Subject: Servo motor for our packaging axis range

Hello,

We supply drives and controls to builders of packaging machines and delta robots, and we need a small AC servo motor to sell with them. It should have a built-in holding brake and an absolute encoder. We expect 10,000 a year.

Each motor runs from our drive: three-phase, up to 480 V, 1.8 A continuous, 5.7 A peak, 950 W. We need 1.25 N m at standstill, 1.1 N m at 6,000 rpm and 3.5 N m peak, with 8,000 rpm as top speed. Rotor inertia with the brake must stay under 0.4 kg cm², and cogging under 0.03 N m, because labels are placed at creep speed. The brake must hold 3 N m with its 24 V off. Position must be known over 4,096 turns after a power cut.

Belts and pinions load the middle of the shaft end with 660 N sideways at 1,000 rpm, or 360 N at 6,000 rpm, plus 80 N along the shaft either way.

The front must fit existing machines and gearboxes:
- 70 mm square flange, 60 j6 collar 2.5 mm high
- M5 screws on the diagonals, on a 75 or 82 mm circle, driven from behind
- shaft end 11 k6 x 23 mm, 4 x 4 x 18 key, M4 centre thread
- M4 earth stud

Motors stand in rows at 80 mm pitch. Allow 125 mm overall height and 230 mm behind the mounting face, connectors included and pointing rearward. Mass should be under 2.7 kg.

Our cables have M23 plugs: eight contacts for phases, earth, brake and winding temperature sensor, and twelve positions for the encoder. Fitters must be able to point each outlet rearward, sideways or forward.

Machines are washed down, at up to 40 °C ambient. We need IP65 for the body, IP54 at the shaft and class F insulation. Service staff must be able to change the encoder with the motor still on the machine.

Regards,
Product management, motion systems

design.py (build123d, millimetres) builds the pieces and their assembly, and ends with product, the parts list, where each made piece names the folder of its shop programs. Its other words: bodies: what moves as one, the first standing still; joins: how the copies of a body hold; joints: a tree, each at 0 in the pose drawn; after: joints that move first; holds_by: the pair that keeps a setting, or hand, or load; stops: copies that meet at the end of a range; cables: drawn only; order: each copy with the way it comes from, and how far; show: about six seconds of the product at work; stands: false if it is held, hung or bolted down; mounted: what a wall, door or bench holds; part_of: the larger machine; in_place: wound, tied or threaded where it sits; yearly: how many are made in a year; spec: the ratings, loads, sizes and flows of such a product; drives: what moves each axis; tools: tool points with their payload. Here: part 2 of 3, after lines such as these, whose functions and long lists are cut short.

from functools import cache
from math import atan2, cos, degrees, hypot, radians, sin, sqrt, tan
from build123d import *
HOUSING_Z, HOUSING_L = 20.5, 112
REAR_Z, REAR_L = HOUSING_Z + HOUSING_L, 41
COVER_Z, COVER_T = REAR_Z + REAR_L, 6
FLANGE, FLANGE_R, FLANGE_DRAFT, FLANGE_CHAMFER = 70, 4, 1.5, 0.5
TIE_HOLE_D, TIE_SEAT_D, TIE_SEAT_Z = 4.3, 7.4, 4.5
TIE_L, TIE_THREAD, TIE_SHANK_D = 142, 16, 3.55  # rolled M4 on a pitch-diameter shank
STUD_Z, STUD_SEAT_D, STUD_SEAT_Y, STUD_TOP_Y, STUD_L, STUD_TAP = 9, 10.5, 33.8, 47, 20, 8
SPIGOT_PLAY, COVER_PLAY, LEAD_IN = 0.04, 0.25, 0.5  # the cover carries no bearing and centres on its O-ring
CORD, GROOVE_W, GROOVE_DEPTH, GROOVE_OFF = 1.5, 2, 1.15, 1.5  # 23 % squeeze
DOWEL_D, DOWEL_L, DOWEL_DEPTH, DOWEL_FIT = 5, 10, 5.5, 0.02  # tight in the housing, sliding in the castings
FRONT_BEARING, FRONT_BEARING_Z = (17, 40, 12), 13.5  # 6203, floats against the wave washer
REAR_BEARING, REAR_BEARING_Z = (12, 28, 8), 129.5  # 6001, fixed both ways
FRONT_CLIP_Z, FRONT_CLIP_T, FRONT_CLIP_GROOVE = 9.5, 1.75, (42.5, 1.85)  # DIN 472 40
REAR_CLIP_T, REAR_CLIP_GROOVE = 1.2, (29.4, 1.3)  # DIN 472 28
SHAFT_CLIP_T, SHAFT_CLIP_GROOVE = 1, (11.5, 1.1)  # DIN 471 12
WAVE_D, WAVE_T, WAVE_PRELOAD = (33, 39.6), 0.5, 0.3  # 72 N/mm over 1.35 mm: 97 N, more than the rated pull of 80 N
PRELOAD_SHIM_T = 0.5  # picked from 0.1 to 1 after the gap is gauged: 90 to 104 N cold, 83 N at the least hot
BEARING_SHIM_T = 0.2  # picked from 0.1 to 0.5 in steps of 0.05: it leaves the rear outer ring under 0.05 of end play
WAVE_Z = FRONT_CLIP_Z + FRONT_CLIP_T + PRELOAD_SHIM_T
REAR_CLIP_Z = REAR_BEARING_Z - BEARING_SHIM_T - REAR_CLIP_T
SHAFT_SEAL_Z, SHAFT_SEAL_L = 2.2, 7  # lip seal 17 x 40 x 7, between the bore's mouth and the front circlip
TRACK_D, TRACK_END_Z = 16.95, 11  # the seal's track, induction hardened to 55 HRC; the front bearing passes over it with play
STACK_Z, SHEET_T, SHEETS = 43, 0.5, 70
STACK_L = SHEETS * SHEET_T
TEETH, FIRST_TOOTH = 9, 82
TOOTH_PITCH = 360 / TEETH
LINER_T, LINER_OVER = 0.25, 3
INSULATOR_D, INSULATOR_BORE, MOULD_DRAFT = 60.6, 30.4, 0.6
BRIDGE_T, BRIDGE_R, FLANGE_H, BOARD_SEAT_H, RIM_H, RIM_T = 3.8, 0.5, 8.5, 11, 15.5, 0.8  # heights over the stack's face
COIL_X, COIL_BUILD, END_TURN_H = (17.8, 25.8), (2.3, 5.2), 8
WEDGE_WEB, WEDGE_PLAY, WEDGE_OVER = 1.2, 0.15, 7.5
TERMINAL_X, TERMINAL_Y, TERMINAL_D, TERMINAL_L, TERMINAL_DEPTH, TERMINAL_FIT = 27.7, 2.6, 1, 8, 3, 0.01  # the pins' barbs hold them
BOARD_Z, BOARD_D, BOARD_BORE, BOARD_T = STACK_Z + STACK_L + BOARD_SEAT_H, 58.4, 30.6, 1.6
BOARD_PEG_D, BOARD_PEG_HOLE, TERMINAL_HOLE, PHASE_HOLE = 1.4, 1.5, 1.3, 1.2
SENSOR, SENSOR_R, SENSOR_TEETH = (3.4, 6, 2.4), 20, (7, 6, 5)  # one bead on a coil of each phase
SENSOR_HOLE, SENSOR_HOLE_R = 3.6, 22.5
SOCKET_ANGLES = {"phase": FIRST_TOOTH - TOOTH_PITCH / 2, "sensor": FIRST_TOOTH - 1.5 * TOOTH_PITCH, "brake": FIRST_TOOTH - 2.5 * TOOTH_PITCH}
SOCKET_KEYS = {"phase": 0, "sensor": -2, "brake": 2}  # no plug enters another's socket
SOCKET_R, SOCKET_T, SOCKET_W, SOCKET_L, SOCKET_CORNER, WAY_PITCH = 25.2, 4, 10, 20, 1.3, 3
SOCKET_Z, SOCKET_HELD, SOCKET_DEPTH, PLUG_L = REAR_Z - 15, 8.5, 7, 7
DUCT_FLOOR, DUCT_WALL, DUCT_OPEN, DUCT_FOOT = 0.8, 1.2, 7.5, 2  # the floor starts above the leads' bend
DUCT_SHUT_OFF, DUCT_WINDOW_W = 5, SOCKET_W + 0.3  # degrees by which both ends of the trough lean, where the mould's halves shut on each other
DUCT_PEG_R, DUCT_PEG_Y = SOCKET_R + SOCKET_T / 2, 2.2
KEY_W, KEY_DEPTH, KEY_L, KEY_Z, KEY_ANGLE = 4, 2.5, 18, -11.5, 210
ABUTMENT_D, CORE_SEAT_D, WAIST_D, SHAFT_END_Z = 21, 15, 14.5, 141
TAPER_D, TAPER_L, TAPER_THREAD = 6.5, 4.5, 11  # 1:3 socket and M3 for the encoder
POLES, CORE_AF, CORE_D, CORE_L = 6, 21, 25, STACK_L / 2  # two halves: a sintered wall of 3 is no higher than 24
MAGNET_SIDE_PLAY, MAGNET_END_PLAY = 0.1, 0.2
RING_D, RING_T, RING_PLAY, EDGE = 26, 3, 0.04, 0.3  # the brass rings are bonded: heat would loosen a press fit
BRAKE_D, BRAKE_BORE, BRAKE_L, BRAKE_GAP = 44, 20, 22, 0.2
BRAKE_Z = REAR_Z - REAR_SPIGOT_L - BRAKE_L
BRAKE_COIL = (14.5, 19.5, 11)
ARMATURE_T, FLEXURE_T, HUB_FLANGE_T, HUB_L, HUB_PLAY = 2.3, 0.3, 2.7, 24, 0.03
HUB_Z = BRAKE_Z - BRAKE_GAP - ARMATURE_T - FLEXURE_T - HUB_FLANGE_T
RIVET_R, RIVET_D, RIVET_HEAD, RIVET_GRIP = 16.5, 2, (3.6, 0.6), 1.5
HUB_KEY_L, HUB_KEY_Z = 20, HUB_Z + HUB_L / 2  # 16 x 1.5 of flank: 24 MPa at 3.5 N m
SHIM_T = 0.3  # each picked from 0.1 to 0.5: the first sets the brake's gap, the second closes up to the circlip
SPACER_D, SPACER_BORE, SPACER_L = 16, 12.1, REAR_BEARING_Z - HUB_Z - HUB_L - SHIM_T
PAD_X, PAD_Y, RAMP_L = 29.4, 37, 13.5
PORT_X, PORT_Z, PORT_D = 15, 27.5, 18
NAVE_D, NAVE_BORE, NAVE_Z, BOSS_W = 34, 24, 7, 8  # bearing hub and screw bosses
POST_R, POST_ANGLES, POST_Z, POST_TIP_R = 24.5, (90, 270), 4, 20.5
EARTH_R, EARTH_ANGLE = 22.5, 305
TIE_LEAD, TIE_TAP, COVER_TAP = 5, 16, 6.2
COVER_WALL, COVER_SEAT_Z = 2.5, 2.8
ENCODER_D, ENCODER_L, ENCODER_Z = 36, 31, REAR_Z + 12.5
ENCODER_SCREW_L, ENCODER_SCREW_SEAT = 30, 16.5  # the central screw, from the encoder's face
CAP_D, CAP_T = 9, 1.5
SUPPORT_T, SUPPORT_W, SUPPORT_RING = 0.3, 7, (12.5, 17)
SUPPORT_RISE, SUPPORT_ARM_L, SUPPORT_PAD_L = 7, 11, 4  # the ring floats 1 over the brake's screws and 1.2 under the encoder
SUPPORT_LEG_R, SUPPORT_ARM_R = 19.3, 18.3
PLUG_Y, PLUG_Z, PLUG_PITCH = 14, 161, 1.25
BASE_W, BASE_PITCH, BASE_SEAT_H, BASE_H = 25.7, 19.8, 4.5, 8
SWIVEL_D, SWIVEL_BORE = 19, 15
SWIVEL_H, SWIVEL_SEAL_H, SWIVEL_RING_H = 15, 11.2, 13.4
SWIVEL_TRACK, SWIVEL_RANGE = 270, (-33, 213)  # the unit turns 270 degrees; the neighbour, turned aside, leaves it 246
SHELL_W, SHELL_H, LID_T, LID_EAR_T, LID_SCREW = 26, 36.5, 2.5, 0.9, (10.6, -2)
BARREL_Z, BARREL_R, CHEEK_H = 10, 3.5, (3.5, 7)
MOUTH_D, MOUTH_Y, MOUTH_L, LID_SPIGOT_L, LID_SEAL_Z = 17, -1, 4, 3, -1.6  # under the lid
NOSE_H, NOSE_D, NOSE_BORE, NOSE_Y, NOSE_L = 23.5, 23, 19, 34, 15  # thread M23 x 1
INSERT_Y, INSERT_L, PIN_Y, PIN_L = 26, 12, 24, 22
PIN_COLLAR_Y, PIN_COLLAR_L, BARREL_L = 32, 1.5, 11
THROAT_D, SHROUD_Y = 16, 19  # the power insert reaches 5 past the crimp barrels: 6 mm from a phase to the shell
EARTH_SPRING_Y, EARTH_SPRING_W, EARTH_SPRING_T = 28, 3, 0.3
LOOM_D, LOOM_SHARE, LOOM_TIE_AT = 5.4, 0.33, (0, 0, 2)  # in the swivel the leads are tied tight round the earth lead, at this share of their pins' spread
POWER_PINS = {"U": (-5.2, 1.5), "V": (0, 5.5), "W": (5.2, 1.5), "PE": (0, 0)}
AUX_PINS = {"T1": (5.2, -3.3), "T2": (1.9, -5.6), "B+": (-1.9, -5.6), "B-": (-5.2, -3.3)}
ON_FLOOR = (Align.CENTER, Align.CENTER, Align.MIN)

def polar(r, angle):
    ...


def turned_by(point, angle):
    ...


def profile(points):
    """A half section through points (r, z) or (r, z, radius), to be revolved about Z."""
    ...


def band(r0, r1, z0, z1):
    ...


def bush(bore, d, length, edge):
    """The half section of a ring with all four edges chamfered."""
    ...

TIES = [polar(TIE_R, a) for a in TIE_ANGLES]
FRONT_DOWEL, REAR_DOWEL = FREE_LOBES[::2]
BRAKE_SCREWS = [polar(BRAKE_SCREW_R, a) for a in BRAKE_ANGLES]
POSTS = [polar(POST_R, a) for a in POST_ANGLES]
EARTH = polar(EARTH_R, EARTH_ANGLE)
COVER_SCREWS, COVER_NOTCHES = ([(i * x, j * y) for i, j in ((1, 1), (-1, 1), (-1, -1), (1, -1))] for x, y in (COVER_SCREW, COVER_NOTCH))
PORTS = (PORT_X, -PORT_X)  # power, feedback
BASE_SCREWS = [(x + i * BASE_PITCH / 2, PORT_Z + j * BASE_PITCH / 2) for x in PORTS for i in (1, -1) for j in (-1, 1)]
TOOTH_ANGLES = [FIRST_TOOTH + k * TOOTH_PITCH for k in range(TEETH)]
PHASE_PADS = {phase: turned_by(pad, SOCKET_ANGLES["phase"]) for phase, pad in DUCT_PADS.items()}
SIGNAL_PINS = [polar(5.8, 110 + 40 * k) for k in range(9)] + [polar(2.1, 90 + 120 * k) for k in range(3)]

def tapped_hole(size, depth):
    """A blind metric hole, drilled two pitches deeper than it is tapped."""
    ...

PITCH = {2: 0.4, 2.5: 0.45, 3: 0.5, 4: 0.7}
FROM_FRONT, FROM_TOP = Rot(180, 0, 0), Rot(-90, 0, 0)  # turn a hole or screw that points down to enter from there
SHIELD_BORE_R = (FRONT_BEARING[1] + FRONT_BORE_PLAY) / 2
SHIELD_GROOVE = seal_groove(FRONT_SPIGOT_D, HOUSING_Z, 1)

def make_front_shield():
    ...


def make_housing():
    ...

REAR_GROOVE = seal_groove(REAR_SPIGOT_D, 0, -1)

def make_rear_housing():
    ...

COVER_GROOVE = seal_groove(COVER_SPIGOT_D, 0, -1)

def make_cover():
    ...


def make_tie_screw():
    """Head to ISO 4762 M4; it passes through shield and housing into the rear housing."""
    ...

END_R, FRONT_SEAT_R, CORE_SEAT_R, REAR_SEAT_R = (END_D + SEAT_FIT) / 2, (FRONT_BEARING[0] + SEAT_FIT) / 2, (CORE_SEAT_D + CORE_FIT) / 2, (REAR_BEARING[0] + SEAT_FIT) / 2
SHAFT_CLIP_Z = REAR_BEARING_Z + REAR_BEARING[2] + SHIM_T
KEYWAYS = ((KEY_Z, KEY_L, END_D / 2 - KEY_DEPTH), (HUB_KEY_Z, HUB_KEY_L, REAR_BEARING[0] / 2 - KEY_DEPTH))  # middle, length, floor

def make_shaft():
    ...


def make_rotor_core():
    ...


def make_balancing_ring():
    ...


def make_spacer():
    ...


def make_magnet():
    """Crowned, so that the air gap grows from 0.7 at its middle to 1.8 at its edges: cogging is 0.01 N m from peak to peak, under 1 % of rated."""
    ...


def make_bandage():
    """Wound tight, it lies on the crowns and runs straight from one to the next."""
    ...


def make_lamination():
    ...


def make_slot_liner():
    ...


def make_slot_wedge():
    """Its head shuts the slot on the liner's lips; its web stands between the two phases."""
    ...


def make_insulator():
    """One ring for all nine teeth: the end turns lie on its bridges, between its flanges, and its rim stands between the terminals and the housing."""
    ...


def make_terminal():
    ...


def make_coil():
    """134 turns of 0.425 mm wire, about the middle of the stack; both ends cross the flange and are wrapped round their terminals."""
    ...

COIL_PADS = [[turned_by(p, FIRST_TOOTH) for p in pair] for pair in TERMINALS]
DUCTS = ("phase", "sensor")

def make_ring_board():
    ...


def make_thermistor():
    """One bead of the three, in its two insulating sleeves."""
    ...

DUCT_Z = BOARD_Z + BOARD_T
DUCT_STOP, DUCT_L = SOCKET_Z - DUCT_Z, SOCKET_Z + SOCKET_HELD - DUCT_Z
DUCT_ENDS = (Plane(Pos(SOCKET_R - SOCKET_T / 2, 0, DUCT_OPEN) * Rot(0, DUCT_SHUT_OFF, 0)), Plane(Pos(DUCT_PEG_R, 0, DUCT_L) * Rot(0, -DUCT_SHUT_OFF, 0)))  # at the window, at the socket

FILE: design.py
def make_lead_duct():
    """A trough that stands on the ring board with its back to the brake's armature, and carries a socket into the rear housing."""
    floor, wide = SOCKET_R - SOCKET_T / 2, SOCKET_W + 2 * DUCT_WALL + 0.1
    with BuildPart() as duct:
        with BuildSketch(Plane.YZ.offset(DUCT_PEG_R)):
            Rectangle(wide, DUCT_L, align=(Align.CENTER, Align.MIN))
        extrude(amount=floor - DUCT_FLOOR - DUCT_PEG_R, taper=MOULD_DRAFT)
        split(bisect_by=DUCT_ENDS[1], keep=Keep.BOTTOM)
        # the trough, drawn in at the stop that takes the plug's push
        with BuildSketch(Plane.YZ.offset(floor)):
            with Locations((0, DUCT_L / 2)):
                Rectangle(SOCKET_W + 0.1, DUCT_L + 2)
            with Locations(*[(y, DUCT_STOP - DUCT_WALL / 2) for y in (-SOCKET_W / 2, SOCKET_W / 2)]):
                Rectangle(1.8, DUCT_WALL, mode=Mode.SUBTRACT)
        extrude(amount=SOCKET_T, taper=-MOULD_DRAFT, mode=Mode.SUBTRACT)
        # window for the leads, drafted toward the back
        with BuildPart(mode=Mode.SUBTRACT):
            with BuildSketch(Plane.YZ.offset(DUCT_PEG_R)):
                Rectangle(DUCT_WINDOW_W, DUCT_L)
            extrude(amount=-2 * SOCKET_T, taper=-MOULD_DRAFT)
            split(bisect_by=DUCT_ENDS[0], keep=Keep.BOTTOM)
        # foot with two pegs
        with Locations((DUCT_PEG_R, 0, 0)):
            Box(DUCT_FOOT, wide - DUCT_WALL, DUCT_FOOT, align=ON_FLOOR)
        with Locations(*[(DUCT_PEG_R, y, 0.1 - BOARD_T) for y in (-DUCT_PEG_Y, DUCT_PEG_Y)]):
            Cone(BOARD_PEG_D / 2 - 0.1, BOARD_PEG_D / 2, BOARD_T - 0.1, align=ON_FLOOR)
    return duct.part


def inner_tongue(key, tight=0):
    """Down from z = 0, with its coding groove."""
    with BuildPart() as tongue:
        with BuildSketch():
            RectangleRounded(SOCKET_T - 1.4 + tight, SOCKET_W - 1.4 + tight, 0.6)
            with Locations((SOCKET_T / 2 - 0.7, key)):
                Rectangle(1, 1, mode=Mode.SUBTRACT)
        extrude(amount=-SOCKET_DEPTH)
    return tongue.part


def inner_socket(key):
    with BuildPart() as socket:
        with BuildSketch():
            RectangleRounded(SOCKET_T, SOCKET_W, SOCKET_CORNER)
        extrude(amount=SOCKET_L)
        chamfer(socket.faces().sort_by(Axis.Z)[-1].edges(), 0.4)
        with Locations((0, 0, SOCKET_L)):
            add(inner_tongue(key), mode=Mode.SUBTRACT)
    return socket.part


def inner_plug(key):
    with BuildPart() as plug:
        with BuildSketch():
            RectangleRounded(SOCKET_T, SOCKET_W, SOCKET_CORNER)
        extrude(amount=PLUG_L)
        add(inner_tongue(key, tight=0.04))
    return plug.part


# ================================================================ brake (bought)
def make_brake_body():
    """Both poles with the permanent magnet between them; the pilot enters the bearing seat."""
    with BuildPart() as body:
        r, pilot = BRAKE_D / 2, (REAR_BEARING[1] - SPIGOT_PLAY) / 2
        revolve(profile([(BRAKE_BORE / 2, 0), (r, 0), (r, BRAKE_L - 0.3), (r - 0.3, BRAKE_L), (pilot, BRAKE_L), (pilot, BRAKE_L + 1),
                         (pilot - 0.3, BRAKE_L + 1.3), (BRAKE_BORE / 2, BRAKE_L + 1.3)]), Axis.Z)
        revolve(band(*BRAKE_COIL[:2], 0, BRAKE_COIL[2]), Axis.Z, mode=Mode.SUBTRACT)
        with Locations(*[(*p, BRAKE_L) for p in BRAKE_SCREWS]):
            add(tapped_hole(3, 8), mode=Mode.SUBTRACT)
        # bracket for the socket
        with Locations(Rot(0, 0, SOCKET_ANGLES["brake"]) * Pos(SOCKET_R - SOCKET_T / 2, 0, SOCKET_Z - BRAKE_Z)):
            Box(SOCKET_T / 2, SOCKET_W - 2 * SOCKET_CORNER, SOCKET_HELD, align=(Align.MAX, Align.CENTER, Align.MIN))
    return body.part


def make_brake_coil():
    with BuildPart() as coil:
        revolve(band(*BRAKE_COIL[:2], 0.5, BRAKE_COIL[2]), Axis.Z)
    return coil.part


def rivet_holes(first, thickness):
    """Up from the flexure at z = 0: three counterbored rivet holes, and room for the other three heads."""
    with BuildPart() as holes:
        with PolarLocations(RIVET_R, 3, first):
            Cylinder(RIVET_D / 2, thickness, align=ON_FLOOR)
            with Locations((0, 0, RIVET_GRIP)):
                Cylinder(RIVET_HEAD[0] / 2 + 0.2, thickness, align=ON_FLOOR)
        with PolarLocations(RIVET_R, 3, first + 60):
            Cylinder(RIVET_HEAD[0] / 2 + 0.2, thickness, align=ON_FLOOR)
    return holes.part


def make_brake_armature():
    with BuildPart() as armature:
        revolve(bush(25, BRAKE_D - 1, ARMATURE_T, 0.2), Axis.Z)
        add(rivet_holes(60, ARMATURE_T), mode=Mode.SUBTRACT)
    return armature.part


def make_brake_flexure():
    """A flat ring, riveted to hub and armature in turn: it draws the armature back and carries its torque without play."""
    with BuildPart() as flexure:
        revolve(band(13, 20, 0, FLEXURE_T), Axis.Z)
        with PolarLocations(RIVET_R, 6):
            Hole(RIVET_D / 2)
    return flexure.part


def make_brake_rivet():
    """From the flexure's free side, at z = 0, through it and the plate behind."""
    grip, (head, height) = FLEXURE_T + RIVET_GRIP, RIVET_HEAD
    with BuildPart() as rivet:
        Cylinder(RIVET_D / 2, grip, align=ON_FLOOR)
        with Locations((0, 0, -height), (0, 0, grip)):
            Cylinder(head / 2, height, align=ON_FLOOR)
    return rivet.part


def make_brake_hub():
    bore = REAR_SEAT_R + HUB_PLAY / 2
    with BuildPart() as hub:
        revolve(profile([(bore + 0.3, 0), (20, 0), (20, HUB_FLANGE_T), (9.3, HUB_FLANGE_T), (9.3, HUB_L), (bore, HUB_L), (bore, 0.3)]), Axis.Z)
        Box(bore + 1.8, KEY_W, HUB_L, align=(Align.MIN, Align.CENTER, Align.MIN), mode=Mode.SUBTRACT)
        with Locations(Pos(0, 0, HUB_FLANGE_T) * FROM_FRONT):
            add(rivet_holes(0, HUB_FLANGE_T), mode=Mode.SUBTRACT)
    return hub.part


# ================================================================ encoder (bought), z from its front face
def make_encoder_body():
    r = ENCODER_D / 2
    with BuildPart() as body:
        revolve(profile([(4.05, 0), (r, 0), (r, 14), (r - 0.4, 14), (r - 0.4, ENCODER_L - 1), (r - 1.4, ENCODER_L), (CAP_D / 2, ENCODER_L), (CAP_D / 2, ENCODER_L - CAP_T),
                         (4.05, ENCODER_L - CAP_T), (4.05, 12), (5.05, 12), (5.05, 8.95), (4.05, 8.95)]), Axis.Z)
        # pads to which the support's arms are riveted
        with Locations((0, 0, REAR_Z + POST_Z + SUPPORT_RISE + SUPPORT_ARM_L - ENCODER_Z)):
            with PolarLocations(SUPPORT_ARM_R, 2):
                Box(2, SUPPORT_W, SUPPORT_PAD_L, align=(Align.MAX, Align.CENTER, Align.MAX))
        # socket with its keyed pocket, open to the rear
        with Locations((-PORT_X, PLUG_Y - 2, PLUG_Z - ENCODER_Z - 4)):
            Box(13, 6, 8)
        with Locations((-PORT_X, PLUG_Y - 2, PLUG_Z - ENCODER_Z + 10)):
            Box(13, 7, 20, mode=Mode.SUBTRACT)
        with Locations((-PORT_X, PLUG_Y - 2, PLUG_Z - ENCODER_Z - 5)):
            add(plug_tongue(), mode=Mode.SUBTRACT)
    return body.part


def plug_tongue(tight=0):
    with BuildPart() as tongue:
        Box(10.5 + tight, 3 + tight, 5, align=ON_FLOOR)
        with Locations((2, 1.5)):
            Box(1.5, 1.4, 5, align=ON_FLOOR)
    return tongue.part


def make_encoder_plug():
    with BuildPart() as plug:
        Box(11.5, 4, 4, align=ON_FLOOR)
        with Locations((0, 0, -5)):
            add(plug_tongue(tight=0.04))
    return plug.part


def make_encoder_shaft():
    """Hollow, for the central screw. The bore is tapped M4 for a jack screw"""
    end = SHAFT_END_Z - ENCODER_Z
    tip, top = end - TAPER_L + 0.3, ENCODER_L - 5
    with BuildPart() as shaft:
        revolve(profile([(1.65, tip), (TAPER_D / 2 - (end - tip) / 6, tip), (TAPER_D / 2, end), (TAPER_D / 2, end + 0.5), (4, end + 0.5), (4, 9), (5, 9), (5, 11.95), (4, 11.95),
                         (4, top), (3.3, top), (3, top - 0.3), (3, ENCODER_SCREW_SEAT), (1.65, ENCODER_SCREW_SEAT)]), Axis.Z)
    return shaft.part


def make_encoder_cap():
    with BuildPart() as cap:
        Cylinder(CAP_D / 2 + 0.02, CAP_T, align=ON_FLOOR)
        chamfer(cap.faces().sort_by(Axis.Z)[0].edges(), 0.3)
        with Locations((0, 0, CAP_T)):
            Box(5, 1, CAP_T, mode=Mode.SUBTRACT)  # for a blade to lift it
    return cap.part


def make_encoder_support():
    """A gimbal of spring sheet, from the posts' seats up: stiff about the axis only. The commutation angle is stored in the encoder.

    The ring gives along the axis (25 N/mm: 10 N at the 0.4 by which shims, taper and seats may move the shaft), legs and arms across it.
    """
    with BuildPart() as support:
        with BuildSketch(Plane.XY.offset(SUPPORT_RISE)):
            Circle(SUPPORT_RING[1])
            Rectangle(SUPPORT_W, 2 * SUPPORT_LEG_R)
            Rectangle(2 * SUPPORT_ARM_R, SUPPORT_W)
            Circle(SUPPORT_RING[0], mode=Mode.SUBTRACT)
        extrude(amount=SUPPORT_T)
        # two arms back to the encoder, two legs forward to the posts
        with BuildSketch(Plane.XY.offset(SUPPORT_RISE)):
            with PolarLocations(SUPPORT_ARM_R + SUPPORT_T / 2, 2):
                Rectangle(SUPPORT_T, SUPPORT_W)
        extrude(amount=SUPPORT_ARM_L)
        with BuildSketch():
            with PolarLocations(SUPPORT_LEG_R + SUPPORT_T / 2, 2, POST_ANGLES[0]):
                Rectangle(SUPPORT_T, SUPPORT_W)
        extrude(amount=SUPPORT_RISE + SUPPORT_T)
        with BuildSketch():
            with PolarLocations(POST_R, 2, POST_ANGLES[0]):
                Rectangle(POST_R - SUPPORT_LEG_R, SUPPORT_W, align=(Align.MAX, Align.CENTER))
                Circle(SUPPORT_W / 2)
                Circle(3.4 / 2, mode=Mode.SUBTRACT)
        extrude(amount=SUPPORT_T)
    return support.part


# ================================================================ connectors (bought)
LUG_ANGLE, LUG_R, LUG_H = 16, (SWIVEL_D / 2 + 0.3, 11.2), 1


def sector(radii, start, span, z, height):
    with BuildPart() as part:
        revolve(band(*radii, z, z + height).rotate(Axis.Z, start), Axis.Z, span)
    return part.part


def make_connector_base():
    r = SWIVEL_D / 2
    with BuildPart() as base:
        with BuildSketch():
            RectangleRounded(BASE_W, BASE_W, 3)
        extrude(amount=SWIVEL_H)
        revolve(profile([(SWIVEL_BORE / 2, 0), (19, 0), (19, 3), (11.6, 6.8), (11.6, BASE_H), (r, BASE_H), (r, SWIVEL_H - LEAD_IN), (r - LEAD_IN, SWIVEL_H), (SWIVEL_BORE / 2, SWIVEL_H)]), Axis.Z, mode=Mode.INTERSECT)
        with Locations((0, 0, BASE_SEAT_H)):
            with GridLocations(BASE_PITCH, BASE_PITCH, 2, 2):
                Cylinder(2.5, BASE_H, align=ON_FLOOR, mode=Mode.SUBTRACT)
                Hole(1.4)
        # grooves for the face seal, the swivel seal and the snap ring, and the track that limits the swivel
        revolve(band(9.7, 11.7, 0, GROOVE_DEPTH), Axis.Z, mode=Mode.SUBTRACT)
        revolve(band(r - 0.75, r, SWIVEL_SEAL_H - 0.7, SWIVEL_SEAL_H + 0.7), Axis.Z, mode=Mode.SUBTRACT)
        revolve(band(r - 0.8, r, SWIVEL_RING_H - 0.4, SWIVEL_RING_H + 0.4), Axis.Z, mode=Mode.SUBTRACT)
        add(sector((r, 12), 180 - (SWIVEL_TRACK + LUG_ANGLE) / 2, SWIVEL_TRACK + LUG_ANGLE, BASE_H - LUG_H - 0.1, 2), mode=Mode.SUBTRACT)
    return base.part


def make_elbow_shell():
    r = SWIVEL_D / 2 + 0.05
    with BuildPart() as shell:
        # upright barrel, fluted above the front screws
        with BuildSketch(Plane.XY.offset(BARREL_Z)):
            with Locations((0, 1.5)):
                SlotOverall(SHELL_W + 2, SHELL_W, rotation=90)
        extrude(amount=SHELL_H - BARREL_Z)
        fillet(shell.faces().sort_by(Axis.Z)[0].edges(), BARREL_R)
        with Locations((0, 0, BASE_H)):
            Cylinder(11.3, BARREL_Z + BARREL_R - BASE_H, align=ON_FLOOR)
        with Locations((-10.5, -10.5), (10.5, -10.5)):
            Cylinder(3.5, SHELL_H, align=ON_FLOOR, mode=Mode.SUBTRACT)
        # body that runs back and tapers into the nose
        for y, width, low, high, corner in ((3, 21, BASE_H + 1, SHELL_H - 0.2, 4), (22, 24.2, BASE_H + 1, SHELL_H - 0.4, 5.5), (NOSE_Y, 24.4, NOSE_H - 12.2, NOSE_H + 12.2, 12.1)):
            with BuildSketch(Plane.XZ.offset(-y)):
                with Locations((0, (low + high) / 2)):
                    RectangleRounded(width, high - low, corner)
        loft(ruled=True)
        # cheeks for the lid's screws, which run out into the barrel below
        for drop, width, length in ((0, 2 * LID_SCREW[0] + 5.8, 18), (CHEEK_H[0], 2 * LID_SCREW[0] + 5.8, 18), (CHEEK_H[1], SHELL_W - 4, 15)):
            with BuildSketch(Plane.XY.offset(SHELL_H - drop)):
                with Locations((0, 4)):
                    RectangleRounded(width, length, 2.8)
        loft(ruled=True)
        # inside: swivel bore, wiring room and the nose's seat
        revolve(profile([(0, BASE_H), (r + 0.4, BASE_H), (r, BASE_H + 0.8), (r, SWIVEL_H + 0.2), (0, SWIVEL_H + 0.2)]), Axis.Z, mode=Mode.SUBTRACT)
        revolve(band(0, r + 0.4, SWIVEL_RING_H - 0.4, SWIVEL_RING_H + 0.4), Axis.Z, mode=Mode.SUBTRACT)
        with BuildSketch(Plane.XY.offset(SWIVEL_H + 0.2)):
            with Locations((0, 2)):
                SlotOverall(23, 17, rotation=90)
        extrude(amount=SHELL_H - MOUTH_L - SWIVEL_H - 0.2, mode=Mode.SUBTRACT)
        with Locations((0, MOUTH_Y, SHELL_H)):
            CounterSinkHole(MOUTH_D / 2, MOUTH_D / 2 + 0.3, MOUTH_L, 60)
        with Locations(Pos(0, 0, NOSE_H) * Rot(-90, 0, 0)):
            Cylinder(THROAT_D / 2, NOSE_Y, align=ON_FLOOR, mode=Mode.SUBTRACT)
        with Locations(Pos(0, INSERT_Y, NOSE_H) * Rot(-90, 0, 0)):
            Cylinder(NOSE_BORE / 2 + 1.2, NOSE_Y, align=ON_FLOOR, mode=Mode.SUBTRACT)
        with Locations(*[(x, LID_SCREW[1], SHELL_H) for x in (-LID_SCREW[0], LID_SCREW[0])]):
            add(tapped_hole(2, 5), mode=Mode.SUBTRACT)
        add(sector(LUG_R, 90 - LUG_ANGLE / 2, LUG_ANGLE, BASE_H - LUG_H, LUG_H + 0.2))
    return shell.part


def make_elbow_lid():
    ears = [(x, LID_SCREW[1]) for x in (-LID_SCREW[0], LID_SCREW[0])]
    with BuildPart() as lid:
        with BuildSketch():
            with Locations((0, 0.5)):
                Circle(SHELL_W / 2 - 0.2)
            with Locations((0, 7.5)):
                RectangleRounded(19, 15, 3)
            Rectangle(19, 40, mode=Mode.INTERSECT)
            fillet(vertices().filter_by_position(Axis.Y, -12, -5), 4)
        extrude(amount=LID_T)
        fillet(lid.faces().sort_by(Axis.Z)[-1].edges(), 1)
        with BuildSketch():
            with Locations((0, LID_SCREW[1])):
                SlotCenterToCenter(2 * LID_SCREW[0], 5.6)
        extrude(amount=LID_EAR_T)
        with Locations(*[(*p, LID_T) for p in ears]):
            CounterBoreHole(1.1, 2.4, LID_T - LID_EAR_T)
        # spigot with the groove of its O-ring, which seals without the screws' help
        r, root = MOUTH_D / 2 - 0.05, MOUTH_D / 2 - 0.75
        revolve(Pos(0, MOUTH_Y) * profile([(0, 0), (r, 0), (r, LID_SEAL_Z + 0.7), (root, LID_SEAL_Z + 0.7), (root, LID_SEAL_Z - 0.7), (r, LID_SEAL_Z - 0.7),
                                           (r, 0.3 - LID_SPIGOT_L), (r - 0.3, -LID_SPIGOT_L), (0, -LID_SPIGOT_L)]), Axis((0, MOUTH_Y, 0), (0, 0, 1)))
    return lid.part


def make_nose():
    """About Z, from the shell's mouth outward."""
    r, bore, seat = NOSE_D / 2, NOSE_BORE / 2, INSERT_Y - NOSE_Y
    with BuildPart() as nose:
        revolve(profile([(bore, seat), (bore + 0.9, seat), (bore + 1.2, seat + 0.3), (bore + 1.2, 0), (r, 0), (r, 1.5), (r - 0.7, 1.5), (r - 0.7, 3), (r, 3.7),
                         (r, NOSE_L - 2.7), (r - 0.7, NOSE_L - 2), (r - 0.7, NOSE_L), (bore + 0.5, NOSE_L), (bore, NOSE_L - 0.5)]), Axis.Z)
    return nose.part


def insert(pins, shroud=0):
    with BuildPart() as part:
        revolve(profile([(0, 0), (NOSE_BORE / 2 - 0.3, 0), (NOSE_BORE / 2, 0.3), (NOSE_BORE / 2, INSERT_L + 7), (NOSE_BORE / 2 - 1, INSERT_L + 7), (NOSE_BORE / 2 - 1, INSERT_L), (0, INSERT_L)]), Axis.Z)
        if shroud:
            revolve(profile([(0, 0), (THROAT_D / 2 - 0.1, 0), (THROAT_D / 2 - 0.1, 0.3 - shroud), (THROAT_D / 2 - 0.4, -shroud), (0, -shroud)]), Axis.Z)
        with Locations((0, NOSE_BORE / 2 - 1.2, INSERT_L)):
            Box(2, 1.6, 7, align=ON_FLOOR)  # coding key
        for point, d in pins:
            with Locations(point):
                Hole(d / 2)
            with Locations((*point, -shroud)):
                Cylinder((d + 0.8) / 2, shroud + PIN_Y + BARREL_L - INSERT_Y, align=ON_FLOOR, mode=Mode.SUBTRACT)
            with Locations((*point, PIN_COLLAR_Y - INSERT_Y)):
                Cylinder(d / 2 + 0.8, PIN_COLLAR_L, align=ON_FLOOR, mode=Mode.SUBTRACT)
    return part.part


def make_power_insert():
    """Each crimp barrel lies in a shaft of its own."""
    with BuildPart() as part:
        add(insert([(p, 2) for p in POWER_PINS.values()] + [(p, 1) for p in AUX_PINS.values()], INSERT_Y - SHROUD_Y))
        # slot and pocket of the earth spring
        with Locations((0, 0, EARTH_SPRING_Y - INSERT_Y)):
            Box(EARTH_SPRING_T, NOSE_BORE / 2, EARTH_SPRING_W, align=(Align.CENTER, Align.MAX, Align.MIN), mode=Mode.SUBTRACT)
            with Locations((0, 1.4 - NOSE_BORE / 2)):
                Box(NOSE_BORE, 2, EARTH_SPRING_W, align=(Align.MIN, Align.MAX, Align.MIN), mode=Mode.SUBTRACT)
    return part.part


def make_earth_spring():
    """Bonds the PE pin to the nose and so to the shell; its leaf is drawn 0.2 into the bore that it presses on."""
    knee, tip = 1.1 - NOSE_BORE / 2, polar(NOSE_BORE / 2 + 0.2 - EARTH_SPRING_T / 4, -68)
    with BuildPart() as spring:
        with BuildSketch():
            with BuildLine():
                FilletPolyline((0, -1.4), (0, knee), tip, radius=0.2)
            trace(line_width=EARTH_SPRING_T)
        extrude(amount=EARTH_SPRING_W, dir=(0, 0, 1))
    return spring.part


def make_signal_insert():
    return insert([(p, 1) for p in SIGNAL_PINS])


def contact_pin(d):
    with BuildPart() as pin:
        Cylinder((d + 0.8) / 2, BARREL_L, align=ON_FLOOR)
        Cylinder(d / 2, PIN_L, align=ON_FLOOR)
        chamfer(pin.faces().sort_by(Axis.Z)[-1].edges(), d / 4)
        with Locations((0, 0, PIN_COLLAR_Y - PIN_Y)):
            Cylinder(d / 2 + 0.8, PIN_COLLAR_L, align=ON_FLOOR)  # latches in the insert
    return pin.part


def make_snap_ring():
    with BuildPart() as ring:
        add(sector((SWIVEL_D / 2 - 0.35, SWIVEL_D / 2 + 0.45), 10, 340, -0.4, 0.8))
    return ring.part


# ================================================================ standard parts
def cap_screw(d, length):
    """ISO 4762."""
    head, key = {2: (3.8, 1.5), 2.5: (4.5, 2), 3: (5.5, 2.5), 4: (7, 3)}[d]
    with BuildPart() as screw:
        revolve(profile([(0, -length), (0.38 * d, -length), (d / 2, 0.12 * d - length), (d / 2, 0), (head / 2, 0), (head / 2, 0.9 * d), (head / 2 - 0.1 * d, d), (0, d)]), Axis.Z)
        with BuildSketch(Plane.XY.offset(d)):
            RegularPolygon(key / 2, 6, major_radius=False)
        extrude(amount=-0.55 * d, mode=Mode.SUBTRACT)
    return screw.part


def make_cover_screw():
    """ISO 7380 M3 x 8."""
    with BuildPart() as screw:
        revolve(profile([(0, -8), (1.14, -8), (1.5, -7.64), (1.5, 0), (2.85, 0), (2.85, 0.25), (2.4, 1, 1.5), (1.15, 1.65), (0, 1.65)]), Axis.Z)
        with BuildSketch(Plane.XY.offset(1.65)):
            RegularPolygon(1, 6, major_radius=False)
        extrude(amount=-1.05, mode=Mode.SUBTRACT)
    return screw.part


def make_lid_screw():
    """ISO 7045 M2 x 5."""
    with BuildPart() as screw:
        revolve(profile([(0, -5), (0.76, -5), (1, -4.76), (1, 0), (2, 0), (2, 0.8), (1.7, 1.3), (1.1, 1.6), (0, 1.6)]), Axis.Z)
        with BuildSketch(Plane.XY.offset(1.6)):
            Rectangle(2, 0.5)
            Rectangle(0.5, 2)
        extrude(amount=-0.9, mode=Mode.SUBTRACT)
    return screw.part


def make_stud():
    with BuildPart() as stud:
        with Locations((0, 0, -STUD_L)):
            Cylinder(2, STUD_L, align=ON_FLOOR)
        chamfer(stud.edges().filter_by(GeomType.CIRCLE), 0.45)
    return stud.part


NUT_T, WASHER_T, SPRING_WASHER_T, SERRATED_T, LUG_T = 3.2, 0.8, 0.9, 0.5, 0.8


def make_nut():
    with BuildPart() as nut:
        with BuildSketch():
            RegularPolygon(3.5, 6, major_radius=False)
        extrude(amount=NUT_T)
        revolve(profile([(2, 0), (3.5, 0), (4.2, 0.5), (4.2, NUT_T - 0.5), (3.5, NUT_T), (2, NUT_T)]), Axis.Z, mode=Mode.INTERSECT)
    return nut.part


def washer(bore, d, thickness):
    with BuildPart() as part:
        revolve(band(bore / 2, d / 2, 0, thickness), Axis.Z)
    return part.part


def make_spring_washer():
    with BuildPart() as part:
        add(sector((2.05, 3.8), 5, 350, 0, SPRING_WASHER_T))
    return part.part


def make_serrated_washer():
    with BuildPart() as part:
        with BuildSketch():
            Circle(4)
            Circle(2.15, mode=Mode.SUBTRACT)
            with PolarLocations(4, 11):
                Rectangle(2, 0.5, rotation=20, mode=Mode.SUBTRACT)
        extrude(amount=SERRATED_T)
    return part.part


LUG_REACH, LUG_TOP = 6.5, 7


def make_earth_lug():
    """Ring terminal with its crimp barrel bent upright."""
    with BuildPart() as lug:
        with BuildSketch():
            Circle(3.8)
            Rectangle(LUG_REACH, 3, align=(Align.MIN, Align.CENTER))
            Circle(2.15, mode=Mode.SUBTRACT)
        extrude(amount=LUG_T)
        with Locations((LUG_REACH, 0)):
            Cylinder(1.6, LUG_TOP, align=ON_FLOOR)
    return lug.part


def make_loom_tie():
    with BuildPart() as tie:
        revolve(band(LOOM_D / 2, LOOM_D / 2 + 0.8, 0, 1.8), Axis.Z)
        with Locations((LOOM_D / 2 + 1.6, 0, 0.9)):
            Box(2.6, 3, 3)
    return tie.part


def parallel_key(length):
    """DIN 6885 A, standing on its keyway's floor at x = 0."""
    with BuildPart() as key:
        with BuildSketch(Plane.YZ):
            SlotOverall(length, KEY_W, rotation=90)
        extrude(amount=KEY_W)
        chamfer(key.faces().filter_by(Plane.YZ).edges(), 0.2)
    return key.part


def make_dowel():
    with BuildPart() as dowel:
        Cylinder(DOWEL_D / 2, DOWEL_L, align=ON_FLOOR)
        chamfer(dowel.edges().filter_by(GeomType.CIRCLE), 0.3)
    return dowel.part


def o_ring(bore, cord):
    with BuildPart() as ring:
        Torus((bore + cord) / 2, cord / 2)
    return ring.part


def inner_ring(bore, d, width):
    with BuildPart() as ring:
        revolve(bush(bore, bore + 0.32 * (d - bore), width, 0.3), Axis.Z)
        with Locations((0, 0, width / 2)):
            Torus((bore + d) / 4, 0.145 * (d - bore) + 0.02, mode=Mode.SUBTRACT)
    return ring.part


def outer_ring(bore, d, width):
    """With the balls, as one solid torus, and both shields."""
    inside, lip = bore + 0.32 * (d - bore) + 0.1, d - 0.26 * (d - bore)
    with BuildPart() as ring:
        revolve(bush(inside, d, width, 0.3), Axis.Z)
        with Locations((0, 0, width / 2)):
            Torus((bore + d) / 4, 0.145 * (d - bore))
        for z in (0, width - 0.3):
            revolve(band(0, lip / 2, z, z + 0.3), Axis.Z, mode=Mode.SUBTRACT)
        for z in (0, width - 0.7):
            revolve(band(lip / 2 - 0.8, lip / 2, z, z + 0.7), Axis.Z, mode=Mode.SUBTRACT)
    return ring.part


def circlip(groove_d, width, thickness, way):
    """DIN 472 in a bore (way -1) or DIN 471 on a shaft (way 1), with its eyes toward +x."""
    r, eye = groove_d / 2, 0.4 * width + 0.6
    with BuildPart() as clip:
        with BuildSketch():
            if way > 0:
                with Locations((-width / 4, 0)):
                    Circle(r + 0.75 * width)
                Circle(r, mode=Mode.SUBTRACT)
            else:
                Circle(r)
                with Locations((width / 4, 0)):
                    Circle(r - 0.75 * width, mode=Mode.SUBTRACT)
            middle = r + way * (eye + 0.15 if way > 0 else eye + 1)
            spread = degrees((eye + 0.6) / middle)
            Polygon((0, 0), polar(2 * r, -spread), polar(2 * r, spread), align=None, mode=Mode.SUBTRACT)
            with Locations(polar(middle, -spread), polar(middle, spread)):
                Circle(eye)
                Circle(eye / 2, mode=Mode.SUBTRACT)
        extrude(amount=thickness)
    return clip.part


def make_wave_washer():
    """Three waves, drawn WAVE_PRELOAD higher than the gap that it fills."""
    rise = (FRONT_BEARING_Z - WAVE_Z + WAVE_PRELOAD - WAVE_T) / 2
    rims = [Edge.make_spline([(*polar(d / 2, a), rise * (1 + cos(radians(3 * a)))) for a in range(0, 360, 10)], periodic=True) for d in WAVE_D]
    with BuildPart() as wave:
        add(Solid.extrude(Face.make_surface_from_curves(*rims), (0, 0, WAVE_T)))
    return wave.part


def make_shaft_seal():
    """From its front face, with the lip spread on its track and facing the machine."""
    r, lip = SHIELD_BORE_R + 0.02, TRACK_D / 2
    with BuildPart() as seal:
        revolve(profile([(r - 2.2, 0), (r - 0.3, 0), (r, 0.3), (r, SHAFT_SEAL_L - 0.5), (r - 0.5, SHAFT_SEAL_L), (lip + 0.8, SHAFT_SEAL_L), (lip + 0.8, 4.5),
                         (lip, 2.6), (lip, 2.3), (lip + 0.7, 1.2), (lip + 2.4, 1.2), (lip + 2.4, 5), (r - 2.2, 5)]), Axis.Z)
    return seal.part


# ================================================================ places
MOTOR = Plane(origin=(0, 0, FLANGE / 2), x_dir=(-1, 0, 0), z_dir=(0, 1, 0)).location
AIM = Location((0, 0, 0), MOTOR.orientation)
ROTOR = MOTOR * Rot(0, 0, KEY_ANGLE)
REAR = MOTOR * Pos(0, 0, REAR_Z)
ELBOWS = [Pos(-x, REAR_Z + PORT_Z, FLANGE / 2 + PAD_Y) for x in PORTS]
NOSES = [elbow * Pos(0, 0, NOSE_H) * AIM for elbow in ELBOWS]
STUD = MOTOR * Pos(0, STUD_SEAT_Y, STUD_Z) * FROM_TOP
TEETH_AT = [MOTOR * Rot(0, 0, a) for a in TOOTH_ANGLES]
LUG_TURN = EARTH_ANGLE + 85
SOCKETS = {name: MOTOR * Rot(0, 0, angle) * Pos(SOCKET_R, 0, SOCKET_Z) for name, angle in SOCKET_ANGLES.items()}


def groove_middle(groove):
    return Pos(0, 0, (groove[1] + groove[2]) / 2)


if __name__ == "__main__":
    lamination, liner, insulator, coil, magnet, ring = make_lamination(), make_slot_liner(), make_insulator(), make_coil(), make_magnet(), make_balancing_ring()
    base, shell, lid, nose, snap_ring = make_connector_base(), make_elbow_shell(), make_elbow_lid(), make_nose(), make_snap_ring()
    tie, brake_screw, encoder_screw, cover_screw, base_screw, lid_screw = make_tie_screw(), cap_screw(3, 20), cap_screw(3, 6), make_cover_screw(), cap_screw(2.5, 8), make_lid_screw()
    base_seal, swivel_seal, dowel, nut = o_ring(20, CORD), o_ring(17.5, 1), make_dowel(), make_nut()
    thick_pin, thin_pin, rivet, loom_tie = contact_pin(2), contact_pin(1), make_brake_rivet(), make_loom_tie()

    shim, serrated_washer, lid_seal = washer(12.05, 18, SHIM_T), make_serrated_washer(), o_ring(15, 1)
    wedge, terminal, thermistor, duct, core = make_slot_wedge(), make_terminal(), make_thermistor(), make_lead_duct(), make_rotor_core()
    assembly = Compound(children=[
        MOTOR * make_front_shield(),  # Front shield-1
        MOTOR * Pos(0, 0, HOUSING_Z) * make_housing(),  # Housing-1
        REAR * make_rear_housing(),  # Rear housing-1
        MOTOR * Pos(0, 0, COVER_Z) * make_cover(),  # End cover-1
        *[MOTOR * Pos(*p, TIE_SEAT_Z) * FROM_FRONT * tie for p in TIES],  # Tie screw
        *[MOTOR * Pos(*p, z - DOWEL_L / 2) * dowel for p, z in ((FRONT_DOWEL, HOUSING_Z), (REAR_DOWEL, REAR_Z))],  # Dowel
        *[MOTOR * Pos(*p, COVER_Z + COVER_SEAT_Z) * cover_screw for p in COVER_SCREWS],  # Cover screw
        MOTOR * groove_middle(SHIELD_GROOVE) * o_ring(60, CORD),  # Front seal-1
        REAR * groove_middle(REAR_GROOVE) * o_ring(58, CORD),  # Rear seal-1
        MOTOR * Pos(0, 0, COVER_Z) * groove_middle(COVER_GROOVE) * o_ring(60, CORD),  # Cover seal-1
        *[TEETH_AT[0] * Pos(0, 0, STACK_Z + k * SHEET_T) * lamination for k in range(SHEETS)],  # Lamination
        *[tooth * Rot(0, 0, TOOTH_PITCH / 2) * Pos(0, 0, STACK_Z - LINER_OVER) * liner for tooth in TEETH_AT],  # Slot liner
        TEETH_AT[0] * Pos(0, 0, STACK_Z) * FROM_FRONT * insulator,  # Tooth insulator-1
        TEETH_AT[0] * Pos(0, 0, STACK_Z + STACK_L) * insulator,  # Tooth insulator-2
        *[MOTOR * Pos(*p, STACK_Z + STACK_L + FLANGE_H - TERMINAL_DEPTH) * terminal for p in sum(COIL_PADS, [])],  # Coil terminal
        *[tooth * Pos(0, 0, STACK_Z + STACK_L / 2) * coil for tooth in TEETH_AT],  # Coil
        *[tooth * Rot(0, 0, TOOTH_PITCH / 2) * Pos(0, 0, STACK_Z - WEDGE_OVER) * wedge for tooth in TEETH_AT],  # Slot wedge
        *[TEETH_AT[k] * Pos(SENSOR_R, 0, STACK_Z + STACK_L + END_TURN_H) * thermistor for k in SENSOR_TEETH],  # Thermistor
        MOTOR * Pos(0, 0, BOARD_Z) * make_ring_board(),  # Ring board-1
        *[MOTOR * Rot(0, 0, SOCKET_ANGLES[name]) * Pos(0, 0, DUCT_Z) * duct for name in DUCTS],  # Lead duct
        SOCKETS["phase"] * inner_socket(SOCKET_KEYS["phase"]),  # Phase socket-1
        SOCKETS["sensor"] * inner_socket(SOCKET_KEYS["sensor"]),  # Sensor socket-1
        SOCKETS["brake"] * inner_socket(SOCKET_KEYS["brake"]),  # Brake socket-1
        SOCKETS["phase"] * Pos(0, 0, SOCKET_L) * inner_plug(SOCKET_KEYS["phase"]),  # Phase plug-1
        SOCKETS["sensor"] * Pos(0, 0, SOCKET_L) * inner_plug(SOCKET_KEYS["sensor"]),  # Sensor plug-1
        SOCKETS["brake"] * Pos(0, 0, SOCKET_L) * inner_plug(SOCKET_KEYS["brake"]),  # Brake plug-1
        ROTOR * make_shaft(),  # Shaft-1
        ROTOR * Pos(KEYWAYS[0][2], 0, KEY_Z) * parallel_key(KEY_L),  # Output key-1
        ROTOR * Pos(KEYWAYS[1][2], 0, HUB_KEY_Z) * parallel_key(HUB_KEY_L),  # Brake key-1
        *[ROTOR * Pos(0, 0, z) * core for z in (STACK_Z, STACK_Z + CORE_L)],  # Rotor core
        *[ROTOR * Pos(0, 0, z) * ring for z in (STACK_Z - RING_T, STACK_Z + STACK_L)],  # Balancing ring
        *[ROTOR * Rot(0, 0, k * 360 / POLES) * Pos(0, 0, STACK_Z + MAGNET_END_PLAY / 2) * magnet for k in range(POLES)],  # Magnet
        ROTOR * Pos(0, 0, STACK_Z + MAGNET_END_PLAY / 2) * make_bandage(),  # Bandage-1
        ROTOR * Pos(0, 0, FRONT_BEARING_Z) * inner_ring(*FRONT_BEARING),  # Front bearing inner-1
        MOTOR * Pos(0, 0, FRONT_BEARING_Z) * outer_ring(*FRONT_BEARING),  # Front bearing outer-1
        MOTOR * Pos(0, 0, WAVE_Z - WAVE_PRELOAD / 2) * make_wave_washer(),  # Wave washer-1
        MOTOR * Pos(0, 0, WAVE_Z - PRELOAD_SHIM_T) * washer(33, 39.8, PRELOAD_SHIM_T),  # Preload shim-1
        MOTOR * Rot(0, 0, 35) * Pos(0, 0, FRONT_CLIP_Z) * circlip(FRONT_CLIP_GROOVE[0], 3.9, FRONT_CLIP_T, -1),  # Front circlip-1
        MOTOR * Pos(0, 0, SHAFT_SEAL_Z) * make_shaft_seal(),  # Shaft seal-1
        ROTOR * Pos(0, 0, REAR_BEARING_Z) * inner_ring(*REAR_BEARING),  # Rear bearing inner-1
        MOTOR * Pos(0, 0, REAR_BEARING_Z) * outer_ring(*REAR_BEARING),  # Rear bearing outer-1
        MOTOR * Pos(0, 0, REAR_BEARING_Z - BEARING_SHIM_T) * washer(20, 27.9, BEARING_SHIM_T),  # Bearing shim-1
        MOTOR * Pos(0, 0, REAR_CLIP_Z) * circlip(REAR_CLIP_GROOVE[0], 2.9, REAR_CLIP_T, -1),  # Rear circlip-1
        ROTOR * Pos(0, 0, SHAFT_CLIP_Z) * circlip(SHAFT_CLIP_GROOVE[0], 2.1, SHAFT_CLIP_T, 1),  # Shaft circlip-1
        MOTOR * Pos(0, 0, BRAKE_Z) * make_brake_body(),  # Brake body-1
        MOTOR * Pos(0, 0, BRAKE_Z) * make_brake_coil(),  # Brake coil-1
        ROTOR * Pos(0, 0, HUB_Z) * make_brake_hub(),  # Brake hub-1
        ROTOR * Pos(0, 0, HUB_Z + HUB_FLANGE_T) * make_brake_flexure(),  # Brake flexure-1
        ROTOR * Pos(0, 0, HUB_Z + HUB_FLANGE_T + FLEXURE_T) * make_brake_armature(),  # Brake armature-1
        *[ROTOR * Pos(*polar(RIVET_R, 60 * k), HUB_Z + HUB_FLANGE_T) * (Pos() if k % 2 else Pos(0, 0, FLEXURE_T) * FROM_FRONT) * rivet for k in range(6)],  # Brake rivet
        *[ROTOR * Pos(0, 0, z) * shim for z in (HUB_Z + HUB_L, SHAFT_CLIP_Z - SHIM_T)],  # Brake shim
        ROTOR * Pos(0, 0, REAR_BEARING_Z - SPACER_L) * make_spacer(),  # Spacer-1
        *[REAR * Pos(*p, NAVE_Z) * brake_screw for p in BRAKE_SCREWS],  # Brake screw
        MOTOR * Pos(0, 0, ENCODER_Z) * make_encoder_body(),  # Encoder body-1
        ROTOR * Pos(0, 0, ENCODER_Z) * make_encoder_shaft(),  # Encoder shaft-1
        REAR * Pos(0, 0, POST_Z) * make_encoder_support(),  # Encoder support-1
        *[REAR * Pos(*p, POST_Z + SUPPORT_T) * encoder_screw for p in POSTS],  # Encoder screw
        ROTOR * Pos(0, 0, ENCODER_Z + ENCODER_SCREW_SEAT) * cap_screw(3, ENCODER_SCREW_L),  # Taper screw-1
        MOTOR * Pos(0, 0, ENCODER_Z + ENCODER_L - CAP_T) * make_encoder_cap(),  # Encoder cap-1
        MOTOR * Pos(-PORT_X, PLUG_Y - 2, PLUG_Z) * make_encoder_plug(),  # Encoder plug-1
        REAR * Pos(*EARTH, NAVE_Z) * Rot(0, 0, LUG_TURN) * make_earth_lug(),  # Earth lug-1
        REAR * Pos(*EARTH, NAVE_Z + LUG_T) * serrated_washer,  # Serrated washer-2
        REAR * Pos(*EARTH, NAVE_Z + LUG_T + SERRATED_T) * cap_screw(4, 8),  # Earth screw-1
        *[elbow * Rot(0, 0, turn) * base for elbow, turn in zip(ELBOWS, (0, 180))],  # Connector base
        *[elbow * Pos(0, 0, GROOVE_DEPTH / 2) * base_seal for elbow in ELBOWS],  # Base seal
        *[REAR * Pos(x, PAD_Y + BASE_SEAT_H, z) * FROM_TOP * base_screw for x, z in BASE_SCREWS],  # Base screw
        *[elbow * Pos(0, 0, SWIVEL_SEAL_H) * swivel_seal for elbow in ELBOWS],  # Swivel seal
        *[elbow * Pos(0, 0, SWIVEL_RING_H) * snap_ring for elbow in ELBOWS],  # Swivel ring
        *[elbow * shell for elbow in ELBOWS],  # Elbow shell
        *[elbow * Pos(0, 0, SHELL_H) * lid for elbow in ELBOWS],  # Elbow lid
        *[elbow * Pos(0, MOUTH_Y, SHELL_H + LID_SEAL_Z) * lid_seal for elbow in ELBOWS],  # Lid seal
        *[elbow * Pos(x, LID_SCREW[1], SHELL_H + LID_EAR_T) * lid_screw for elbow in ELBOWS for x in (-LID_SCREW[0], LID_SCREW[0])],  # Lid screw
        *[place * Pos(0, 0, NOSE_Y) * nose for place in NOSES],  # Connector nose
        NOSES[0] * Pos(0, 0, INSERT_Y) * make_power_insert(),  # Power insert-1
        NOSES[0] * Pos(0, 0, EARTH_SPRING_Y) * make_earth_spring(),  # Earth spring-1
        NOSES[1] * Pos(0, 0, INSERT_Y) * make_signal_insert(),  # Signal insert-1
        *[NOSES[0] * Pos(*p, PIN_Y) * thick_pin for p in POWER_PINS.values()],  # Power pin
        *[NOSES[0] * Pos(*p, PIN_Y) * thin_pin for p in AUX_PINS.values()],  # Auxiliary pin
        *[NOSES[1] * Pos(*p, PIN_Y) * thin_pin for p in SIGNAL_PINS[:8]],  # Signal pin
        *[elbow * Pos(LOOM_TIE_AT) * loom_tie for elbow in ELBOWS],  # Loom tie
        STUD * Pos(0, 0, STUD_TOP_Y - STUD_SEAT_Y) * make_stud(),  # Earth stud-1
        STUD * serrated_washer,  # Serrated washer-1
        *[STUD * Pos(0, 0, z) * Rot(0, 0, turn) * nut for z, turn in ((SERRATED_T, 5), (SERRATED_T + NUT_T + WASHER_T + SPRING_WASHER_T, 20))],  # Stud nut
        STUD * Pos(0, 0, SERRATED_T + NUT_T) * washer(4.3, 9, WASHER_T),  # Stud washer-1
        STUD * Pos(0, 0, SERRATED_T + NUT_T + WASHER_T) * make_spring_washer(),  # Spring washer-1
    ])


# ================================================================ leads
PHASE_LEAD_D, SMALL_LEAD_D, SIGNAL_LEAD_D, BEND_R = 1.6, 1.3, 1, 6
BACK, UP = (0, 0, 1), (0, 1, 0)


def spot(point, way=None, body="frame"):
    """A cable's point and direction, given about the motor's own axes."""
    place = [round(v, 2) for v in (MOTOR * Pos(*point)).position]
    return [body, place, [round(v, 3) for v in (AIM * Pos(Vector(way).normalized())).position]]


def riser(port, pin):
    """Where the lead to that pin rises through its port: x and z."""
    return port + LOOM_SHARE * pin[0], REAR_Z + PORT_Z - LOOM_SHARE * pin[1]


def to_pin(port, pin, elbow):
    """Up through the port and the swivel at its place in the loom, and round the elbow into the pin's crimp barrel."""
    x, z = riser(port, pin)
    y = PAD_Y + NOSE_H + pin[1]
    return [spot((x, PAD_Y - 3, z), UP), spot((x, y - BEND_R, z), UP, elbow), spot((x, y, z + BEND_R), BACK, elbow),
            *[spot((port + pin[0], y, REAR_Z + PORT_Z + along), BACK, elbow) for along in (SHROUD_Y, PIN_Y)]]


def turned_spot(point, way, angle):
    return spot(turned_by(point, angle), turned_by(way, angle))


WAYS = {"U": ("phase", 1), "V": ("phase", 0), "W": ("phase", -1), "T1": ("sensor", 1), "T2": ("sensor", -1), "B+": ("brake", 1), "B-": ("brake", -1)}
ROUND_ENCODER = {"B+": (21.6, 162.6), "B-": (19.8, 162.4), "PE": (19.8, 159)}  # radius and station at which a lead passes the encoder


def in_way(name, z):
    """In line with the lead's way in its socket and plug."""
    socket, way = WAYS[name]
    return turned_spot((SOCKET_R, way * WAY_PITCH, z), BACK, SOCKET_ANGLES[socket])


def round_encoder(name):
    r, z = ROUND_ENCODER[name]
    return [turned_spot((r, 0, z), UP, 18)]


def loom_lead(name):
    """From its inner plug, past the encoder and up into the power elbow."""
    pin = {**POWER_PINS, **AUX_PINS}[name]
    x, z = riser(PORT_X, pin)
    start = in_way(name, SOCKET_Z + SOCKET_L + PLUG_L)
    if name in PHASE_PADS:
        y = turned_by((SOCKET_R, WAYS[name][1] * WAY_PITCH), SOCKET_ANGLES["phase"])[1]
        run = [spot((x - 0.8, y, z - BEND_R), (0.15, 0, 1)), spot((x, y + BEND_R, z), UP)]
    else:
        run = [in_way(name, z - 2 * BEND_R), *(round_encoder(name) if name in ROUND_ENCODER else []), spot((x, PAD_Y - 11, z), UP)]
    return [start, *run, *to_pin(PORT_X, pin, "power elbow")]


def earth_lead():
    barrel = Vector(EARTH) + Vector(polar(LUG_REACH, LUG_TURN))
    x, z = riser(PORT_X, POWER_PINS["PE"])
    return [spot((barrel.X, barrel.Y, REAR_Z + NAVE_Z + LUG_TOP), BACK), spot((barrel.X + 0.3, barrel.Y + 8, z - 3), (0.05, 1, 0.2)), *round_encoder("PE"),
            spot((x, PAD_Y - 11, z), UP), *to_pin(PORT_X, POWER_PINS["PE"], "power elbow")]


def phase_lead(name):
    """From its pad, up the duct into the socket."""
    return [spot((*PHASE_PADS[name], DUCT_Z), BACK), in_way(name, DUCT_Z + DUCT_OPEN + 2.7), in_way(name, SOCKET_Z)]


def at_bead(k, end, x=SENSOR_R):
    """Beside or on the end of a thermistor's bead, heading toward the duct."""
    return turned_spot((x, end * SENSOR[1] / 2, STACK_Z + STACK_L + END_TURN_H + SIGNAL_LEAD_D), UP, TOOTH_ANGLES[SENSOR_TEETH[k]])


def sensor_lead(name, start, hole):
    """From under the board through its hole, and up the duct into the socket."""
    return [*start, turned_spot((SENSOR_HOLE_R + hole[0], hole[1], DUCT_Z + 0.4), BACK, SOCKET_ANGLES["sensor"]), in_way(name, DUCT_Z + DUCT_OPEN), in_way(name, SOCKET_Z)]


SENSOR_RETURN_R = SENSOR_R + SENSOR[0] / 2 + 0.7
SENSOR_LEADS = [
    sensor_lead("T1", [at_bead(0, 1)], (-0.9, 0.7)),
    [at_bead(1, 1), at_bead(0, -1)],
    [at_bead(2, 1, SENSOR_R - 0.6), at_bead(1, -1)],
    sensor_lead("T2", [at_bead(2, 1, SENSOR_R + 0.8), *[at_bead(k, end, SENSOR_RETURN_R) for k in (1, 0) for end in (-1, 1)]], (0.8, -0.4)),
]


def brake_lead(name):
    side = WAYS[name][1] * WAY_PITCH
    return [turned_spot((sqrt((BRAKE_D / 2) ** 2 - side ** 2), side, BRAKE_Z + 6), (1, 0, 1), SOCKET_ANGLES["brake"]), in_way(name, SOCKET_Z)]


def signal_lead(k, pin):
    return [spot((-PORT_X + (k - 3.5) * PLUG_PITCH, PLUG_Y, PLUG_Z + 2), UP), *to_pin(-PORT_X, pin, "feedback elbow")]


# ================================================================ product
def copies(name, count, first=1):
    return [f"{name}-{k}" for k in range(first, first + count)]


def made(folder, material, finish, **words):
    return {"folder": folder, "material": material, "finish": finish, **words}


def bought(name, material, finish, **words):
    return {"bought": name, "material": material, "finish": finish, **words}


def thread(male, d, start, end, pitch=None):
    return {"male": male, "d": d, "pitch": pitch or PITCH[d], "from": list(start), "to": list(end)}


def put(names, way, travel, **words):
    return {"put": [names] if isinstance(names, str) else names, "from": way, "travel": travel, **words}


FRONT, BEHIND, ABOVE = [0, -1, 0], [0, 1, 0], [0, 0, 1]
KEY_SIDE = [-cos(radians(KEY_ANGLE)), 0, sin(radians(KEY_ANGLE))]
AXIS_Z = FLANGE / 2
BLACK = "black paint"
BRAKE_MAGNET = "permanent-magnet holding brake 3 N m, 24 V 8 W: magnet body"
BRAKE_ROTOR = "permanent-magnet holding brake 3 N m: armature with flat spring and hub"
ENCODER = "multiturn SinCos encoder, 36 mm, hollow 1:3 taper shaft, 128 periods, 4096 turns, 7 to 12 V 60 mA"
INNER = "keyed crimp {}, 3 ways, pitch 3, 600 V 7 A, 150 C, coding {}"
SWIVEL = "M23 rotatable angled receptacle housing, IP67"
POWER_INSERT, SIGNAL_INSERT = "M23 power insert with earthing spring, 8 crimp pins, 630 V 28 A", "M23 signal insert, 12 positions, 8 crimp pins"
LAMINATIONS, COILS, MAGNETS, CORES = copies("Lamination", SHEETS), copies("Coil", TEETH), copies("Magnet", POLES), copies("Rotor core", 2)
INSULATORS, WEDGES, TERMINAL_PINS = copies("Tooth insulator", 2), copies("Slot wedge", TEETH), copies("Coil terminal", 2 * TEETH)
INNER_PLUGS = ["Phase plug-1", "Sensor plug-1", "Brake plug-1"]
ARMATURE = ["Brake hub-1", "Brake flexure-1", "Brake armature-1", *copies("Brake rivet", 6)]
CONTACTS = (["Power insert-1", "Earth spring-1", *copies("Power pin", 4), *copies("Auxiliary pin", 4)], ["Signal insert-1", *copies("Signal pin", 8)])
ELBOW_PARTS = [[f"Elbow shell-{k}", f"Connector nose-{k}", f"Elbow lid-{k}", f"Lid seal-{k}", *copies("Lid screw", 2, 2 * k - 1)] for k in (1, 2)]

product = {
    "name": "AC servo motor SH3 070 with brake and multiturn encoder",
    "yearly": 10000,
    "pieces": {
        "Front shield": made("front_shield", "aluminium A380", "aluminium", threads=[thread(False, 4, (0, STUD_SEAT_Y, STUD_Z), (0, STUD_SEAT_Y - STUD_TAP, STUD_Z))]),
        "Housing": made("housing", "aluminium 6063-T6", BLACK, inside="aluminium"),
        "Rear housing": made("rear_housing", "aluminium A380", BLACK, threads=[thread(False, 4, (*p, TIE_LEAD), (*p, TIE_TAP)) for p in TIES]),
        "End cover": made("end_cover", "aluminium A380", BLACK),
        "Shaft": made("shaft", "steel C45", "steel"),
        "Rotor core": made("rotor_core", "sintered steel", "steel"),
        "Balancing ring": made("balancing_ring", "brass C360", "brass"),
        "Spacer": made("spacer", "free-cutting steel 11SMnPb30", "steel"),
        "Lamination": made("lamination", "electrical steel M400-50A", "steel"),
        "Slot liner": made("slot_liner", "PPSU", "beige plastic"),
        "Slot wedge": made("slot_wedge", "PPS-GF40", "beige plastic"),
        "Tooth insulator": made("tooth_insulator", "PPS-GF40", "beige plastic"),
        "Ring board": made("ring_board", "heat-resistant FR4 (FR5)", "green plastic"),
        "Lead duct": made("lead_duct", "PPS-GF40", "beige plastic"),
        "Tie screw": made("tie_screw", "bolt steel 23MnB4", "zinc steel", threads=[thread(True, 4, (0, 0, TIE_THREAD - TIE_L), (0, 0, -TIE_L))]),
        # The maker buys wire and banding tape, and winds coils and bandage itself.
        "Coil": bought("enamelled copper wire 0.425 mm, grade 2, class H: 134 turns", "copper", "copper", grams=18.6),
        "Coil terminal": bought("barbed bobbin terminal pin 1 x 8, tinned", "phosphor bronze", "tin", grams=0.05),
        "Thermistor": bought("bead of a triple PTC thermistor DIN 44082, 150 C, double sleeved for reinforced insulation, 4 kV", "ceramic", "blue plastic", grams=0.3),
        "Phase socket": bought(INNER.format("socket", "A"), "PPS", "white plastic", grams=1.2),
        "Phase plug": bought(INNER.format("plug", "A"), "PPS", "white plastic", grams=0.8),
        "Sensor socket": bought(INNER.format("socket", "B"), "PPS", "blue plastic", grams=1.1),
        "Sensor plug": bought(INNER.format("plug", "B"), "PPS", "blue plastic", grams=0.7),
        "Brake socket": bought(BRAKE_MAGNET, "PPS", "red plastic", grams=1.1),
        "Brake plug": bought(INNER.format("plug", "C"), "PPS", "red plastic", grams=0.7),
        "Magnet": bought("NdFeB N42SH loaf magnet 34.8 x 11 x 3.8, crown R8, nickel plated", "NdFeB", "nickel", grams=8.9),
